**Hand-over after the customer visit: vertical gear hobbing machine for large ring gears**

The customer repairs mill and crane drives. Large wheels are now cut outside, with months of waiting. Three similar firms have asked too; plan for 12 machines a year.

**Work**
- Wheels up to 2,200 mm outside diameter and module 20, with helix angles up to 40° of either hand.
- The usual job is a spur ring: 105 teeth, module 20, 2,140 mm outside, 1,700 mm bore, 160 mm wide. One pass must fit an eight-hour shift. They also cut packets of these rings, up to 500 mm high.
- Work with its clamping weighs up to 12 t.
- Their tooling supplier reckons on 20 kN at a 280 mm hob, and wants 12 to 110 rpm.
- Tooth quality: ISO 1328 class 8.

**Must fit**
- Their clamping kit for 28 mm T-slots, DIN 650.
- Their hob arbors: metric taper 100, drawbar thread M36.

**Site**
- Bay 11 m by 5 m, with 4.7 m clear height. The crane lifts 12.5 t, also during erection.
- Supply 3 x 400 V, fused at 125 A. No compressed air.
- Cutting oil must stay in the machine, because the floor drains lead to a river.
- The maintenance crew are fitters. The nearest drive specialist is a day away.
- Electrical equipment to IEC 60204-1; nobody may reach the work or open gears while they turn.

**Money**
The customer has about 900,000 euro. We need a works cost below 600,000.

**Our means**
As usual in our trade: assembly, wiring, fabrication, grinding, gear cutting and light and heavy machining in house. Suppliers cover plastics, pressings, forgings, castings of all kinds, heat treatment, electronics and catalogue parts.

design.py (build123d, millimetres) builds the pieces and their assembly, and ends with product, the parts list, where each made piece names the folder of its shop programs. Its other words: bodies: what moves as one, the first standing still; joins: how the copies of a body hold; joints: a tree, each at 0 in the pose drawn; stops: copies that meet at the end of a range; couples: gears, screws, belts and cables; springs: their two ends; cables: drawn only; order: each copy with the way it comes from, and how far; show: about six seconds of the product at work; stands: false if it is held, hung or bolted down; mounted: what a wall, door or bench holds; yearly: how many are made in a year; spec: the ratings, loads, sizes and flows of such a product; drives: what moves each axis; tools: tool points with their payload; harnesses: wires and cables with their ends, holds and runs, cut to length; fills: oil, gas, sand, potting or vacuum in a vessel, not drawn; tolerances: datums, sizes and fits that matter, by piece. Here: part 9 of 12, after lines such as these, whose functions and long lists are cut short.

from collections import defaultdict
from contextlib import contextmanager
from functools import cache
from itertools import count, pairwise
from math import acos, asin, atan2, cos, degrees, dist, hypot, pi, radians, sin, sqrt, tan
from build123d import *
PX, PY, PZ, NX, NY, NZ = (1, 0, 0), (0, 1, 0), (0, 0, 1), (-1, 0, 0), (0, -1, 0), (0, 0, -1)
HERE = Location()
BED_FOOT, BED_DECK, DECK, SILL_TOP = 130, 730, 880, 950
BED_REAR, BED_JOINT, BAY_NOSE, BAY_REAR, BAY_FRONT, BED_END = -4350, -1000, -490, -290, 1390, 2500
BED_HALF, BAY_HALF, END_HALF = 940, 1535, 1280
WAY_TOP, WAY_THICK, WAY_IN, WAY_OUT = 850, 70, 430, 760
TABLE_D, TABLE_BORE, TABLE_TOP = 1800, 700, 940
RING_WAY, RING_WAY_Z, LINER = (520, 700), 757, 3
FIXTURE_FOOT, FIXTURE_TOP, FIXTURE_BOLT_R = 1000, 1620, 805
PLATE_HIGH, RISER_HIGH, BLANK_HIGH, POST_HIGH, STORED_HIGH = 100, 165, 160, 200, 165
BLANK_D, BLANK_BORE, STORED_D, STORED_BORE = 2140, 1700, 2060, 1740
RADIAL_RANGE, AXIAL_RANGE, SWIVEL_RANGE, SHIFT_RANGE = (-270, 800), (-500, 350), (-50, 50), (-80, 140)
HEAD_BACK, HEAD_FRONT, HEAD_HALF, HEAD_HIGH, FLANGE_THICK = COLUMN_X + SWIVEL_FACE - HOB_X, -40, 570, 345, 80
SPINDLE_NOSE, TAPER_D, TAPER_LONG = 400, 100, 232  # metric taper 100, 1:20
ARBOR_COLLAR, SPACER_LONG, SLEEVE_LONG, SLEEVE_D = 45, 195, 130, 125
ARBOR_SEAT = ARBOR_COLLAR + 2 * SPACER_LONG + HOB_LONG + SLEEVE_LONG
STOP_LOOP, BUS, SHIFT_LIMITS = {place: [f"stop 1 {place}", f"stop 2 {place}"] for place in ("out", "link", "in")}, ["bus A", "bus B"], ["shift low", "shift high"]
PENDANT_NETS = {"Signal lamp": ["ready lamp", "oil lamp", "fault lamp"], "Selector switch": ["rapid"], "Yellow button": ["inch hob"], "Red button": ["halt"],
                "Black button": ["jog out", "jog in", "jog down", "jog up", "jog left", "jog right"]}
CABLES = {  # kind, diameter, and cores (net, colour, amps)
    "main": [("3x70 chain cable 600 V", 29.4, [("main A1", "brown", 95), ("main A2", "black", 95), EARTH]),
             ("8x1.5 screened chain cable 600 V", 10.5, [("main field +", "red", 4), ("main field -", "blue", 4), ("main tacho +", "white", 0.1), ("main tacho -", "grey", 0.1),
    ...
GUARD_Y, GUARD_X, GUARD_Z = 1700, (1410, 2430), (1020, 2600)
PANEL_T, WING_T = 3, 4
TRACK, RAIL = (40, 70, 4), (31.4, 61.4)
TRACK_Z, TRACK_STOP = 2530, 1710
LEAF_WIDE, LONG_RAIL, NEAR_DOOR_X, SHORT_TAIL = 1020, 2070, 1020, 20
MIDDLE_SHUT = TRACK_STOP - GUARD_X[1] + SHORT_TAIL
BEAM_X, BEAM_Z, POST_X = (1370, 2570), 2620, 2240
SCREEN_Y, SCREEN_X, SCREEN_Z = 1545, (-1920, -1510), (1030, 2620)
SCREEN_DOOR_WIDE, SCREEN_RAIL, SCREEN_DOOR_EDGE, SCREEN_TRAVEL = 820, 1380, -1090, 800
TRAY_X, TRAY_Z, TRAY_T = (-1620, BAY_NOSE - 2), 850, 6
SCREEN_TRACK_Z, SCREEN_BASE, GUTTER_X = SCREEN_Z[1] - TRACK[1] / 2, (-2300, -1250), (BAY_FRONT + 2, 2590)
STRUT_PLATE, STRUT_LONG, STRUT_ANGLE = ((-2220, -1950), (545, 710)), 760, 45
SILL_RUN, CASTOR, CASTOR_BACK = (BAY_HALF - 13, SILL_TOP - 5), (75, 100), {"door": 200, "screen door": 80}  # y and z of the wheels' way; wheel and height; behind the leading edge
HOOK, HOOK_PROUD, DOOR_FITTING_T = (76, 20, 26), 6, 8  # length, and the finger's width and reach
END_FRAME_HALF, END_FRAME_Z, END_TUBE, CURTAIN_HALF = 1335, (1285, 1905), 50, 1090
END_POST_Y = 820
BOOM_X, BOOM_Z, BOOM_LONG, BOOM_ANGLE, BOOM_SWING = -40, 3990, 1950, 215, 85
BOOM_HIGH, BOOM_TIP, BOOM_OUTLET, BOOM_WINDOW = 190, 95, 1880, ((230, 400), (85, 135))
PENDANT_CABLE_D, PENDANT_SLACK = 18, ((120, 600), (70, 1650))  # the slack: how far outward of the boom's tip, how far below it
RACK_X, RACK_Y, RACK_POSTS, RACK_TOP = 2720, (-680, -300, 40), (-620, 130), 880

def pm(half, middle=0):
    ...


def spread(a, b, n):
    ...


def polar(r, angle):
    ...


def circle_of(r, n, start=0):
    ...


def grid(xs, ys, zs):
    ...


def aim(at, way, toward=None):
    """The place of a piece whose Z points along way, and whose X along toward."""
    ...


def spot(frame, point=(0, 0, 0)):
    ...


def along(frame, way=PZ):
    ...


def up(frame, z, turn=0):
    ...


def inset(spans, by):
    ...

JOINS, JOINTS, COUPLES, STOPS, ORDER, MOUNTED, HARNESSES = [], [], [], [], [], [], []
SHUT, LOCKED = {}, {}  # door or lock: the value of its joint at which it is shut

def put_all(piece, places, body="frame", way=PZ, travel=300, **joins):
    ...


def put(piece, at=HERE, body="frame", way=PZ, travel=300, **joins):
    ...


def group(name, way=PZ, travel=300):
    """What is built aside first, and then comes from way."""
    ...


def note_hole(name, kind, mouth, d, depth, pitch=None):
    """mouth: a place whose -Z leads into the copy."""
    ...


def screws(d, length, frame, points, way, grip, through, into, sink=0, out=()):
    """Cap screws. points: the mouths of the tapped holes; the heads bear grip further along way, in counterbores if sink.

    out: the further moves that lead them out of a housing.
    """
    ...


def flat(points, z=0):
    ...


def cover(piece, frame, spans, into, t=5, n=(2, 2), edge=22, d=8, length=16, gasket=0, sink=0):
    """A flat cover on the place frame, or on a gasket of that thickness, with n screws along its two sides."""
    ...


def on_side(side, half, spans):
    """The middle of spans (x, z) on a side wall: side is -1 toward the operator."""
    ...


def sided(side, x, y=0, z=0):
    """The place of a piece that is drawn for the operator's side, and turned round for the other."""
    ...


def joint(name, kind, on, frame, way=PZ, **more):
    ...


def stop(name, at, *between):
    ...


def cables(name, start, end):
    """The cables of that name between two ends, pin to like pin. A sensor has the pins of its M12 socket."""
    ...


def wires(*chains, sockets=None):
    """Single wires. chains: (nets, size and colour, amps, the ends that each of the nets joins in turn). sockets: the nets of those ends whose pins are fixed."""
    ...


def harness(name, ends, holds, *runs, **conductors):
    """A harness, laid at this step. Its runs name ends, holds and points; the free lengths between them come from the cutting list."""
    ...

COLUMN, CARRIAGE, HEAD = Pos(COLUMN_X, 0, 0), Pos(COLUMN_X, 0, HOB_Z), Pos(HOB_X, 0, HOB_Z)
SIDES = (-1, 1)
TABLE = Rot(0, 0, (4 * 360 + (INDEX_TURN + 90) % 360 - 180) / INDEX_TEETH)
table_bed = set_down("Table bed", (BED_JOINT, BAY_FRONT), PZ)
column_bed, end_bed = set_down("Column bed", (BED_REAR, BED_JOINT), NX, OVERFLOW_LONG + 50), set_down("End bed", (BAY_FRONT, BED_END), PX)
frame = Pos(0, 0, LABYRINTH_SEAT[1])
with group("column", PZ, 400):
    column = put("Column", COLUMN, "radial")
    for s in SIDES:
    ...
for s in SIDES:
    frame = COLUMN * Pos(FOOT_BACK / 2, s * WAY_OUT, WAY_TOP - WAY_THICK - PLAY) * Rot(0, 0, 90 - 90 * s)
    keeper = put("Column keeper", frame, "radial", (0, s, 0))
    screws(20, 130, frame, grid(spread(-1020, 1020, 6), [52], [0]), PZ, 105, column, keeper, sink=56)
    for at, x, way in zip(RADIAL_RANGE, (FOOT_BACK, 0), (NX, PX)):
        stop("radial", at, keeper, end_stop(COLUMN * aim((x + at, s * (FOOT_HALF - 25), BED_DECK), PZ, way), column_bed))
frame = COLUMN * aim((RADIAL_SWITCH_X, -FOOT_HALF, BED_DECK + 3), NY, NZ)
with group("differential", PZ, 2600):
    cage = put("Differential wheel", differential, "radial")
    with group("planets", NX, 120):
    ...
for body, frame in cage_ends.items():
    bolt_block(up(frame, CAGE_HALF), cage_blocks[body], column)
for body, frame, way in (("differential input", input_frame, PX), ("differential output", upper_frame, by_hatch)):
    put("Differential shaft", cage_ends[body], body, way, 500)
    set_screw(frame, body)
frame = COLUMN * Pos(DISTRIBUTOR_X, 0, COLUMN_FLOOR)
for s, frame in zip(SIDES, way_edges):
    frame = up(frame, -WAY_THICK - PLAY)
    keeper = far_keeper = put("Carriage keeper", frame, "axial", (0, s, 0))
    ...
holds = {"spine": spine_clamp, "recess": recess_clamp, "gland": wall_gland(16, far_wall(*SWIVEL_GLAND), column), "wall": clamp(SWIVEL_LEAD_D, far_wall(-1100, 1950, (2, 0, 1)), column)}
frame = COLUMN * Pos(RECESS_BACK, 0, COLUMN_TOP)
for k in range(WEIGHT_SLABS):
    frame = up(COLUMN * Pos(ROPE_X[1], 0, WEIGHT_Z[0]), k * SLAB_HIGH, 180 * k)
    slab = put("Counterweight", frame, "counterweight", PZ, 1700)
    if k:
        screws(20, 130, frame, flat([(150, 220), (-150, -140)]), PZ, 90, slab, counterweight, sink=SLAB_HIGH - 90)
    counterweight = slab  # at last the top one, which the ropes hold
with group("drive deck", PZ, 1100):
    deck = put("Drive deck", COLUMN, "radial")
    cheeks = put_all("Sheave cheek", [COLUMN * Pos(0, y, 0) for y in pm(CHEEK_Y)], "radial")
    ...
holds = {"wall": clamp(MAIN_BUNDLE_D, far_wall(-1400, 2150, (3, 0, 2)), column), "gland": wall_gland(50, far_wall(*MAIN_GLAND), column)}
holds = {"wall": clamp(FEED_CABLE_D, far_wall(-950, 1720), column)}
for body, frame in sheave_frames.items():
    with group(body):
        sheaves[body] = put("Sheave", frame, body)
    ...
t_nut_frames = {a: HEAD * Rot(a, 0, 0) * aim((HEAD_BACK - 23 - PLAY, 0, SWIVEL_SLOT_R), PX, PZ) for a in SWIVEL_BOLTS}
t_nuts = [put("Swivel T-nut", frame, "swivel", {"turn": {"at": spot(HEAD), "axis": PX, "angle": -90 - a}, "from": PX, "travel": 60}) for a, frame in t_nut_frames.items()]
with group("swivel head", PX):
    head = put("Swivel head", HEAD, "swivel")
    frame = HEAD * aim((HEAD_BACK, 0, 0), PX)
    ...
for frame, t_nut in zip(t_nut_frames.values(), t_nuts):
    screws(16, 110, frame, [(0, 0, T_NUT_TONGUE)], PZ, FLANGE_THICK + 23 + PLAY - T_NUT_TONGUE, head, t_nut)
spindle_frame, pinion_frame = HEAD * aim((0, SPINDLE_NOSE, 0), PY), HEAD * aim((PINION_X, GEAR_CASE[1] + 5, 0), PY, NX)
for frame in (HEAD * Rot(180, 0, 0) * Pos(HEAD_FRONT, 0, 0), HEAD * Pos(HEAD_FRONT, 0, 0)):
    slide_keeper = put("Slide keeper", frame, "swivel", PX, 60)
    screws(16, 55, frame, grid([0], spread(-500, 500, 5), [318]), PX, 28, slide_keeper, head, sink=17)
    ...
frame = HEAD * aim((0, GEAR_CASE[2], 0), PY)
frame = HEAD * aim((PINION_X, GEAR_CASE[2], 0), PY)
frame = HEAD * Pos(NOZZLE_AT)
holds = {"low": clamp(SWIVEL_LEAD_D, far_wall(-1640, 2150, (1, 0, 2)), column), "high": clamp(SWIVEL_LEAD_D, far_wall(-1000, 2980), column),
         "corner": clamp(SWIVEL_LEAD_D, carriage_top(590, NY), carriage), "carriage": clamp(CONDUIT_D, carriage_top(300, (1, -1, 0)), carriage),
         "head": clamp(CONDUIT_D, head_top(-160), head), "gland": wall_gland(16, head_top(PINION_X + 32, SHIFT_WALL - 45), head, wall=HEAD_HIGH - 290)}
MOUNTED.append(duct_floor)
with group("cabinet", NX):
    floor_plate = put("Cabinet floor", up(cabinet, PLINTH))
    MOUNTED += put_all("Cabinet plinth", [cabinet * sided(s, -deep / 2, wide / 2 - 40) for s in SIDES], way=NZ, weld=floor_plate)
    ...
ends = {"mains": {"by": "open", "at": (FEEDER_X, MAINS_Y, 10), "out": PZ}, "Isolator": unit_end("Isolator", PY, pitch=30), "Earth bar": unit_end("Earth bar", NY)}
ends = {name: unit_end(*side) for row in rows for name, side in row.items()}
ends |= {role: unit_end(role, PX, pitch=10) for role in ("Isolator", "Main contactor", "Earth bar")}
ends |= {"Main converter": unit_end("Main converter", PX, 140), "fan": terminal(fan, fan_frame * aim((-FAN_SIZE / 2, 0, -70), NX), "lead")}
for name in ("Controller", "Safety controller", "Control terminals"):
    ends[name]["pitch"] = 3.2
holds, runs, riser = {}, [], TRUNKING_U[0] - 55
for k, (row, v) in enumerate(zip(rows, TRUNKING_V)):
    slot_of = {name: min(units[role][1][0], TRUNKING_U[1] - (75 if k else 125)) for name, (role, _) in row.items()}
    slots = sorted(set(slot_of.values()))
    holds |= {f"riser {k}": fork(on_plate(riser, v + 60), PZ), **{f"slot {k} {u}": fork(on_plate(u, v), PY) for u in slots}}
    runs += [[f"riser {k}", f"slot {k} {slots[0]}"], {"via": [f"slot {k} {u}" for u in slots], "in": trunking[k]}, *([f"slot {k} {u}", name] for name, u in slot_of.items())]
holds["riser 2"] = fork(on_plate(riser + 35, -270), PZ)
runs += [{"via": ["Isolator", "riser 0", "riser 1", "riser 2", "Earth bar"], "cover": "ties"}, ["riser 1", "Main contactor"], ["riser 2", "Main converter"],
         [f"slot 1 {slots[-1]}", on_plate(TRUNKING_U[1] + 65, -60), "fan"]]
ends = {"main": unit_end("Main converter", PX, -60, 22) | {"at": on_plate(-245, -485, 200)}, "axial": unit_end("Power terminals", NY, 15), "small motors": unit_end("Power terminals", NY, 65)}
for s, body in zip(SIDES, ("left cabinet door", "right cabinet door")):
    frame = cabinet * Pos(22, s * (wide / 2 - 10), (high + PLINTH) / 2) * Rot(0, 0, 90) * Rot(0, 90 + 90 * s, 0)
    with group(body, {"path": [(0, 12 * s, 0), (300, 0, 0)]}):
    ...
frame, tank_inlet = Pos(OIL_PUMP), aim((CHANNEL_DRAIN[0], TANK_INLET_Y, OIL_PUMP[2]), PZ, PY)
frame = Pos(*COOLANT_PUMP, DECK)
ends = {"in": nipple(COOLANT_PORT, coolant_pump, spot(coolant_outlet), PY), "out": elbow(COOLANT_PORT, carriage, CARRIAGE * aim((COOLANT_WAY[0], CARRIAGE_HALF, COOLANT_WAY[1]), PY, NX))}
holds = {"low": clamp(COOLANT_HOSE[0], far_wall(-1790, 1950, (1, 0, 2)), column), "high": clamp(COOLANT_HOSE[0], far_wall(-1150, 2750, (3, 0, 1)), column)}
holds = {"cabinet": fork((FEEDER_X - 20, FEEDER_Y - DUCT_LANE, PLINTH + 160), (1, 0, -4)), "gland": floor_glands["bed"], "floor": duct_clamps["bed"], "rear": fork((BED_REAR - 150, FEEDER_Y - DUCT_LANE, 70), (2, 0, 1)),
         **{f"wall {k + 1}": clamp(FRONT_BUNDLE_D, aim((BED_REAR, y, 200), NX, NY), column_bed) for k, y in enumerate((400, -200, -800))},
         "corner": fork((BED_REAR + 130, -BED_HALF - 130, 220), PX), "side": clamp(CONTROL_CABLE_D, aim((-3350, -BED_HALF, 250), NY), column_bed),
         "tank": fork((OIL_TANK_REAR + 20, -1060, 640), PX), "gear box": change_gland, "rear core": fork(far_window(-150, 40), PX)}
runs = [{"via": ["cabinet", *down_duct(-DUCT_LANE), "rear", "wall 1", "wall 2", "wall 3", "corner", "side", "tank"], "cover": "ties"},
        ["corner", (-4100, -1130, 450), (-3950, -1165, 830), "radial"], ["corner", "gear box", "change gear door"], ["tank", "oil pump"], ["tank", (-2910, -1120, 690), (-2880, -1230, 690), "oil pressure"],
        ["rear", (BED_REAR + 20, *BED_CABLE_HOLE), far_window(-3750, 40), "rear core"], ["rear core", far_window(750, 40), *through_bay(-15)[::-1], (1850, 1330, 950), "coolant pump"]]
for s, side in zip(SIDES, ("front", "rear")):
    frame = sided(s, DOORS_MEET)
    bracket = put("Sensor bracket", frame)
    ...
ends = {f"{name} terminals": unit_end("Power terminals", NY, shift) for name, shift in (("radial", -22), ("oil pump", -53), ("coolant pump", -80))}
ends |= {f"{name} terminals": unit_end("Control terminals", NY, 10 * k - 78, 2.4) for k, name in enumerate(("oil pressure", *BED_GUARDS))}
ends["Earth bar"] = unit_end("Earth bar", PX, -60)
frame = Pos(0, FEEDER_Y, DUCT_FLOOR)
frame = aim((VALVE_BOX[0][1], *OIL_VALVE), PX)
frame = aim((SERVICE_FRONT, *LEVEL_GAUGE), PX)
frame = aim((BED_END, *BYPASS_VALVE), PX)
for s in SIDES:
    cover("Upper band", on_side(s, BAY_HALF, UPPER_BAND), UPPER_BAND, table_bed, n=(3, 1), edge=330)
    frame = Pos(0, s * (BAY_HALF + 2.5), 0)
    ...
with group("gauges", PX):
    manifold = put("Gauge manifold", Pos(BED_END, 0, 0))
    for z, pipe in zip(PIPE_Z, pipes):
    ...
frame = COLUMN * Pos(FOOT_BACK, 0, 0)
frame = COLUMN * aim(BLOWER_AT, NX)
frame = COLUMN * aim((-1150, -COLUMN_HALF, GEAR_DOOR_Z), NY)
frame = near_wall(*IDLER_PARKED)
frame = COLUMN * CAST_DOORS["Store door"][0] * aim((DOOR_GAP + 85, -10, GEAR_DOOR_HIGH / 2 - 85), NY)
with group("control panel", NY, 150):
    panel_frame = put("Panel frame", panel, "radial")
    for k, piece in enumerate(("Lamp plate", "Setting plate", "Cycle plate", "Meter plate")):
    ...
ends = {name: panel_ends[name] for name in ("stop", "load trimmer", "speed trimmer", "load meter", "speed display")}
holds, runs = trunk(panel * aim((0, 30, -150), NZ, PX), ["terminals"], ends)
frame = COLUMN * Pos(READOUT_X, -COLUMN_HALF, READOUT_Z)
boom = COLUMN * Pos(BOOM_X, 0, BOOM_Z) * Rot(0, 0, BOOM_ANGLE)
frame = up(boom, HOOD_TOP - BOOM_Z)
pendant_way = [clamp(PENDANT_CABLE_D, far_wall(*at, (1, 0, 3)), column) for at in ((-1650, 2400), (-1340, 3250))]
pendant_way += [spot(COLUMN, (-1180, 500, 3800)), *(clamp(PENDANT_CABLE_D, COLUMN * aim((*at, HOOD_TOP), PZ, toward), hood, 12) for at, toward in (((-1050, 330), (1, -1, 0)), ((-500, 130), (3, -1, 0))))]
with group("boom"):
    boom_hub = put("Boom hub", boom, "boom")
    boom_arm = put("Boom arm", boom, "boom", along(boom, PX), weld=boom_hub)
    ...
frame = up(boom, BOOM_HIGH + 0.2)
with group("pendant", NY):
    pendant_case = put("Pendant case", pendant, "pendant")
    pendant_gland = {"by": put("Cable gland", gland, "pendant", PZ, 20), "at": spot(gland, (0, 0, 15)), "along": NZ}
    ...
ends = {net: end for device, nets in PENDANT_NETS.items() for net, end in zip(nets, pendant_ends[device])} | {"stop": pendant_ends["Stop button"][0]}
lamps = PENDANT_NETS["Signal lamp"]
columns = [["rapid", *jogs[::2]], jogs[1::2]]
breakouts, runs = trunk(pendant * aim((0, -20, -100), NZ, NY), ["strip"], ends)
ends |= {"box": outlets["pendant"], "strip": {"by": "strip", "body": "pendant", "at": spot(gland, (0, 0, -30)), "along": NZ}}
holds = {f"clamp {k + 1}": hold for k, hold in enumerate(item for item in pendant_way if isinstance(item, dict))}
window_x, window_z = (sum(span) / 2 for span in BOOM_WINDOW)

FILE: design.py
harness("Pendant cable", ends, holds | breakouts | {"boom": boom_gland, "gland": pendant_gland},
        ["box", "clamp 1", "clamp 2", pendant_way[2], "clamp 3", "clamp 4", spot(boom, (150, -200, window_z)), spot(boom, (window_x, -48, window_z)), spot(boom, (BOOM_LONG / 3, 0, 30)),
         spot(boom, (BOOM_OUTLET - 120, 0, 70)), "boom", *(spot(boom, (BOOM_OUTLET + out, 0, -drop)) for out, drop in PENDANT_SLACK), "gland", "strip"],
        *runs, cables=cables("pendant", "box", "strip"),
        wires=wires((["0V"], "1 mm2 blue", 0.1, "strip", *lamps), *((["+24V"], "1 mm2 brown", 0.1, "strip", *names) for names in columns),
                    *(([net], "1 mm2 black", 0.1, "strip", net) for nets in PENDANT_NETS.values() for net in nets), ([*STOP_LOOP["link"], *STOP_LOOP["in"]], "1 mm2 black", 0.1, "strip", "stop"),
                    sockets={"strip": [net for net, *_ in CABLES["pendant"][0][2]]}))

# ---- fixture and work
t_nut_frames = [up(TABLE, TABLE_TOP - 32, 360 * k / 8) * Pos(FIXTURE_BOLT_R, 0, 0) for k in range(8)]
t_nuts = [put("Table T-nut", frame, "table", along(frame, PX), 130) for frame in t_nut_frames]
fixture = put("Fixture", TABLE, "table", PZ, 2000)
for frame, t_nut in zip(t_nut_frames, t_nuts):
    screws(24, 110, frame, [(0, 0, 18)], PZ, FIXTURE_FOOT - TABLE_TOP + 14, fixture, t_nut, out=[along(frame, (200, 0, 0))])
frame = up(TABLE, FIXTURE_TOP)
fixture_plate = put("Fixture plate", frame, "table")
screws(24, 110, frame, flat(circle_of(890, 8)), PZ, PLATE_HIGH - 26, fixture_plate, fixture, sink=26)
frame = up(frame, PLATE_HIGH)
riser = put("Riser ring", frame, "table", rests=fixture_plate)
blank = put("Gear blank", up(frame, RISER_HIGH), "table", rests=riser)  # the straps then clamp blank, ring and heels
for k in range(6):
    clamp_frame = up(frame, 0, 60 * k + 25) * Pos(BLANK_BORE / 2 - 50, 0, 0)
    put("Clamp heel", clamp_frame * Pos(-55, 0, 0), "table", rests=fixture_plate)
    note_hole(fixture_plate, "tap", clamp_frame, 24, 46)
    for piece, z in (("Clamp stud", 0), ("Strap clamp", RISER_HIGH + BLANK_HIGH), ("Collar nut", RISER_HIGH + BLANK_HIGH + 45)):
        put(piece, up(clamp_frame, z), "table")
frame = up(frame, RISER_HIGH + BLANK_HIGH)
under = put_all("Stacking post", [frame * Pos(*at) for at in circle_of(915, 6)], "table", rests=blank)
for k in range(3):
    under = put("Ring blank", up(frame, POST_HIGH + k * STORED_HIGH), "table", rests=under)
frame = up(frame, POST_HIGH + 3 * STORED_HIGH) * Pos(*polar(930, -83)) * Rot(0, 0, 80)
note_hole(under, "tap", frame, 30, 52)
put("Lifting eye", frame, "table", PZ, 50)

# ---- guards
wing_x = GUARD_X[1] + WING_T / 2
rail_x = GUARD_X[1] + WING_T + END_TUBE / 2
wings, tracks = {}, {}
with group("table guard"):
    end_sill = put("End sill", Pos(GUARD_X[1], 0, DECK))
    for s in SIDES:
        wings[s] = put("End wing", sided(s, wing_x), way=PX, weld=end_sill)
        guard_panel = put("Guard panel", Pos(GUARD_X[0], s * (GUARD_Y - PANEL_T / 2), GUARD_Z[0]), way=(0, s, 0), weld=wings[s])
        beam = put("Guard beam", Pos(BEAM_X[0], s * (GUARD_Y + 20), BEAM_Z), way=(0, s, 0), weld=guard_panel)
        if s < 0:
            near_beam = beam
            put("Guard brace", Pos(GUARD_X[0] + 30, -GUARD_Y - 20, BEAM_Z - 30), way=NY, weld=[beam, guard_panel])
        holder = guard_panel
        for k in range(2):
            holder = tracks[s, k] = put("Guard track", Pos(GUARD_X[0], s * (GUARD_Y - PANEL_T - TRACK[0] * (k + 0.5)), TRACK_Z), weld=holder)
    end_rails = put_all("End rail", [Pos(rail_x, 0, z) for z in inset([END_FRAME_Z], END_TUBE / 2)[0]], way=PX, weld=list(wings.values()))
    put_all("End stile", [Pos(rail_x, y, END_FRAME_Z[0] + END_TUBE) for y in pm(END_FRAME_HALF - END_TUBE / 2)], way=PX, weld=end_rails)
    put_all("End post", [Pos(rail_x, y, DECK) for y in pm(END_POST_Y)], way=PX, weld=end_rails[0])
screws(12, 30, HERE, grid([GUARD_X[1] - 45], spread(-1180, 1180, 4), [DECK]), PZ, 8, end_sill, end_bed)
screws(6, 12, HERE, grid([GUARD_X[1] + WING_T], spread(-1020, 1020, 4), [END_FRAME_Z[0] + END_TUBE / 2]), NX, WING_T,
       put("End curtain", Pos(GUARD_X[1], 0, 0), way=NX, travel=30), end_rails[0])
frame = Pos(sum(GUTTER_X) / 2, 0, 0)
with group("gutter", NY, 100):
    gutter = put("Gutter", frame)
    put("Gutter end", Pos(GUTTER_X[1], -(BAY_HALF + 8 + END_HALF) / 2, TRAY_Z), way=PX, weld=gutter)
screws(8, 20, frame, grid(pm(440), [-END_HALF], [825]), NY, TRAY_T, gutter, end_bed)
with group("guard post", NY):
    post_foot = put("Post foot", Pos(POST_X, -GUARD_Y - 40, 0))
    put("Guard post", Pos(POST_X, -GUARD_Y - 40, 12), weld=[post_foot, near_beam])
MOUNTED.append(post_foot)

for s, side in zip(SIDES, ("front", "rear")):
    for k, leaf, rail, long, lead, tail in ((1, "door", "Long rail", LONG_RAIL, 20, 60), (0, "middle door", "Short rail", LEAF_WIDE, 0, SHORT_TAIL)):
        body, y = f"{side} {leaf}", GUARD_Y - PANEL_T - TRACK[0] * (k + 0.5)
        edge = NEAR_DOOR_X if body == "front door" else GUARD_X[0]
        frame = sided(s, edge - lead + long / 2, y, TRACK_Z)
        with group(body, NX, 1700 if body == "front door" else long + 50):
            rail = put(rail, frame, body)
            leaf = put("Guard leaf", sided(s, edge + LEAF_WIDE / 2, y, TRACK_Z - RAIL[1] / 2), body, NZ, weld=rail)
            if k:
                put("Door pull", aim((edge, s * (y - 14), 1980), NX), body, NX, weld=leaf)
            way = 2 * k - 1  # the door's hook is on its trailing edge and outer face, the middle door's on its leading edge and inner face
            at = (edge + LEAF_WIDE / 2 + way * (LEAF_WIDE / 2 + HOOK_PROUD), s * (y + way * PANEL_T / 2), TRACK_Z - RAIL[1] / 2 - 20)
            put("Door hook", aim(at, (0, 0, -s), (-way, 0, 0)), body, (0, s * way, 0), 40, weld=leaf)
        if k:  # the greased rails only guide the shut doors: their weight runs onto the sill
            castor = Pos(edge + CASTOR_BACK["door"], s * SILL_RUN[0], SILL_RUN[1])
            with group(body + " castor", PZ, 60):
                arm = put("Castor arm", aim((castor.position.X, s * (y - PANEL_T / 2), SILL_RUN[1] + CASTOR[1] + DOOR_FITTING_T / 2), (0, 0, -s), PX), body, weld=leaf)
                put("Door castor", castor, body, NZ, 20, weld=arm)
        stop_x = edge - lead + long - tail
        SHUT[body] = TRACK_STOP - stop_x
        joint(body, "slide", "frame", Pos(frame.position), PX, range=(SHUT[body], GUARD_X[0] - edge), **({"after": {f"{side} middle door": MIDDLE_SHUT}} if k else {}))
        stop(body, SHUT[body], *screws(8, 8, HERE, [(stop_x, s * y, TRACK_Z + RAIL[1] / 2)], PZ, 0, None, rail), tracks[s, k])
        stop(body, GUARD_X[0] - edge, leaf, wings[s])

    # the screen beside the column
    body, y, frame = f"{side} screen door", SCREEN_Y - PANEL_T - TRACK[0] / 2, sided(s, sum(TRAY_X) / 2)
    strut_plate = cover("Strut plate", on_side(s, BED_HALF, STRUT_PLATE), STRUT_PLATE, column_bed, t=20, n=(2, 1), edge=30, d=16, length=40)
    with group(f"{side} screen", (0, s, 0), 60):
        tray = put("Side tray", frame)
        put("Tray strut", Pos(STRUT_PLATE[0][0] + 120, s * (BED_HALF + 20 + 10 * cos(radians(STRUT_ANGLE))), 0) * Rot(0, 0, s * STRUT_ANGLE), way=NZ, weld=[tray, strut_plate])
        screen_wing = put("Screen wing", Pos(SCREEN_DOOR_EDGE - 10, s * 1370, TRAY_Z + TRAY_T), weld=tray)
        screen_base = put("Screen base", Pos(SCREEN_BASE[0], s * (SCREEN_Y - 12), SCREEN_Z[0] - 30), weld=tray)
        screen_panel = put("Screen panel", sided(s, sum(SCREEN_X) / 2, SCREEN_Y - PANEL_T / 2, SCREEN_Z[0]), weld=screen_base)
        track = put("Screen track", Pos(SCREEN_X[0], s * y, SCREEN_TRACK_Z), weld=screen_panel)
    screws(12, 30, frame, grid((-480, -150), [-BED_HALF], [675]), NY, TRAY_T, tray, column_bed if s < 0 else table_bed)
    screws(12, 30, frame, grid((150, 480), [-BED_HALF], [675]), NY, TRAY_T, tray, table_bed if s < 0 else column_bed)
    frame = Pos(SCREEN_DOOR_EDGE - 8, s * 1245, 1750) * Rot(90 + 90 * s, 0, 0)
    screws(6, 8, frame, grid([0], [-30], spread(-700, 700, 3)), PX, 4, put("Screen flap", frame, way=PX, travel=30), screen_wing)
    with group(body, PX, 1000):
        rail = put("Screen rail", sided(s, SCREEN_DOOR_EDGE - SCREEN_RAIL / 2, y, SCREEN_TRACK_Z), body)
        leaf = put("Screen leaf", sided(s, SCREEN_DOOR_EDGE - SCREEN_DOOR_WIDE / 2, y, SCREEN_TRACK_Z - RAIL[1] / 2), body, NZ, weld=rail)
        put("Loop handle", aim((SCREEN_DOOR_EDGE - 20, s * (y + PANEL_T / 2), 2010), (0, s, 0)), body, (0, s, 0), weld=leaf)
    put("Door castor", Pos(SCREEN_DOOR_EDGE - CASTOR_BACK["screen door"], s * SILL_RUN[0], SILL_RUN[1]), body, PX, 200, weld=leaf)
    SHUT[body] = SCREEN_TRAVEL
    joint(body, "slide", "frame", Pos(SCREEN_X[1], s * y, SCREEN_TRACK_Z), PX, range=(0, SCREEN_TRAVEL))
    stop_screws = screws(8, 8, HERE, grid((SCREEN_X[1] + 6.5, SCREEN_DOOR_EDGE - SCREEN_RAIL + 30), [s * y], [SCREEN_TRACK_Z + RAIL[1] / 2]), PZ, 0, None, rail)
    for at, name in zip((0, SCREEN_TRAVEL), stop_screws):
        stop(body, at, name, track)

# ---- arbor rack
rack = Pos(RACK_X, 0, 0)
frame = Pos(BED_END, RACK_POSTS[0], 705)
with group("arbor rack", PX):
    rack_base = put("Rack base", rack)
    posts = put_all("Rack post", [rack * Pos(-100, y, 40) for y in RACK_POSTS], weld=rack_base)
    put("Rack yoke", up(rack, RACK_TOP), weld=posts)
    stay = put("Rack stay", frame, way=NX, weld=posts[0])
screws(10, 25, frame, [(0, -240, 0)], PX, 6, stay, end_bed)
spacer_60 = (ARBOR_SEAT - ARBOR_COLLAR) / 4
for k, y in enumerate(RACK_Y):
    frame = rack * Pos(0, y, 25 + TAPER_LONG)
    with group(f"spare arbor {k + 1}", {"path": [(0, 0, 20), (300, 0, 0)]}):
        under = put("Arbor 60" if k else "Arbor 80", frame, rests=rack_base)
        for piece, z in [("Spacer 60", n * spacer_60) for n in range(4)] if k else [("Spacer 80", 0), ("Arbor sleeve", SPACER_LONG)]:
            under = put(piece, up(frame, ARBOR_COLLAR + z), travel=950, rests=[] if k else under)
        put("Arbor nut", up(frame, ARBOR_SEAT), travel=80)

# ---- axes: hob and table turn together through one train; the four feeds have a motor each
# Each range holds with the other axes as drawn. The control limits them together: at full swivel the carriage stays up, and the fixture limits the radial travel.
joint("radial", "slide", "frame", up(COLUMN, WAY_TOP), PX, range=RADIAL_RANGE)
joint("axial", "slide", "radial", CARRIAGE, PZ, range=AXIAL_RANGE)
joint("swivel", "hinge", "axial", HEAD * Pos(HEAD_BACK, 0, 0), PX, range=SWIVEL_RANGE)  # with its six T-bolts slackened; they clamp it for the cut
joint("shift", "slide", "swivel", HEAD, PY, range=SHIFT_RANGE)
joint("hob", "hinge", "shift", spindle_frame)
joint("table", "hinge", "frame", Pos(0, 0, RING_WAY_Z))  # its weight keeps it on; it leaves the worm only with a turn
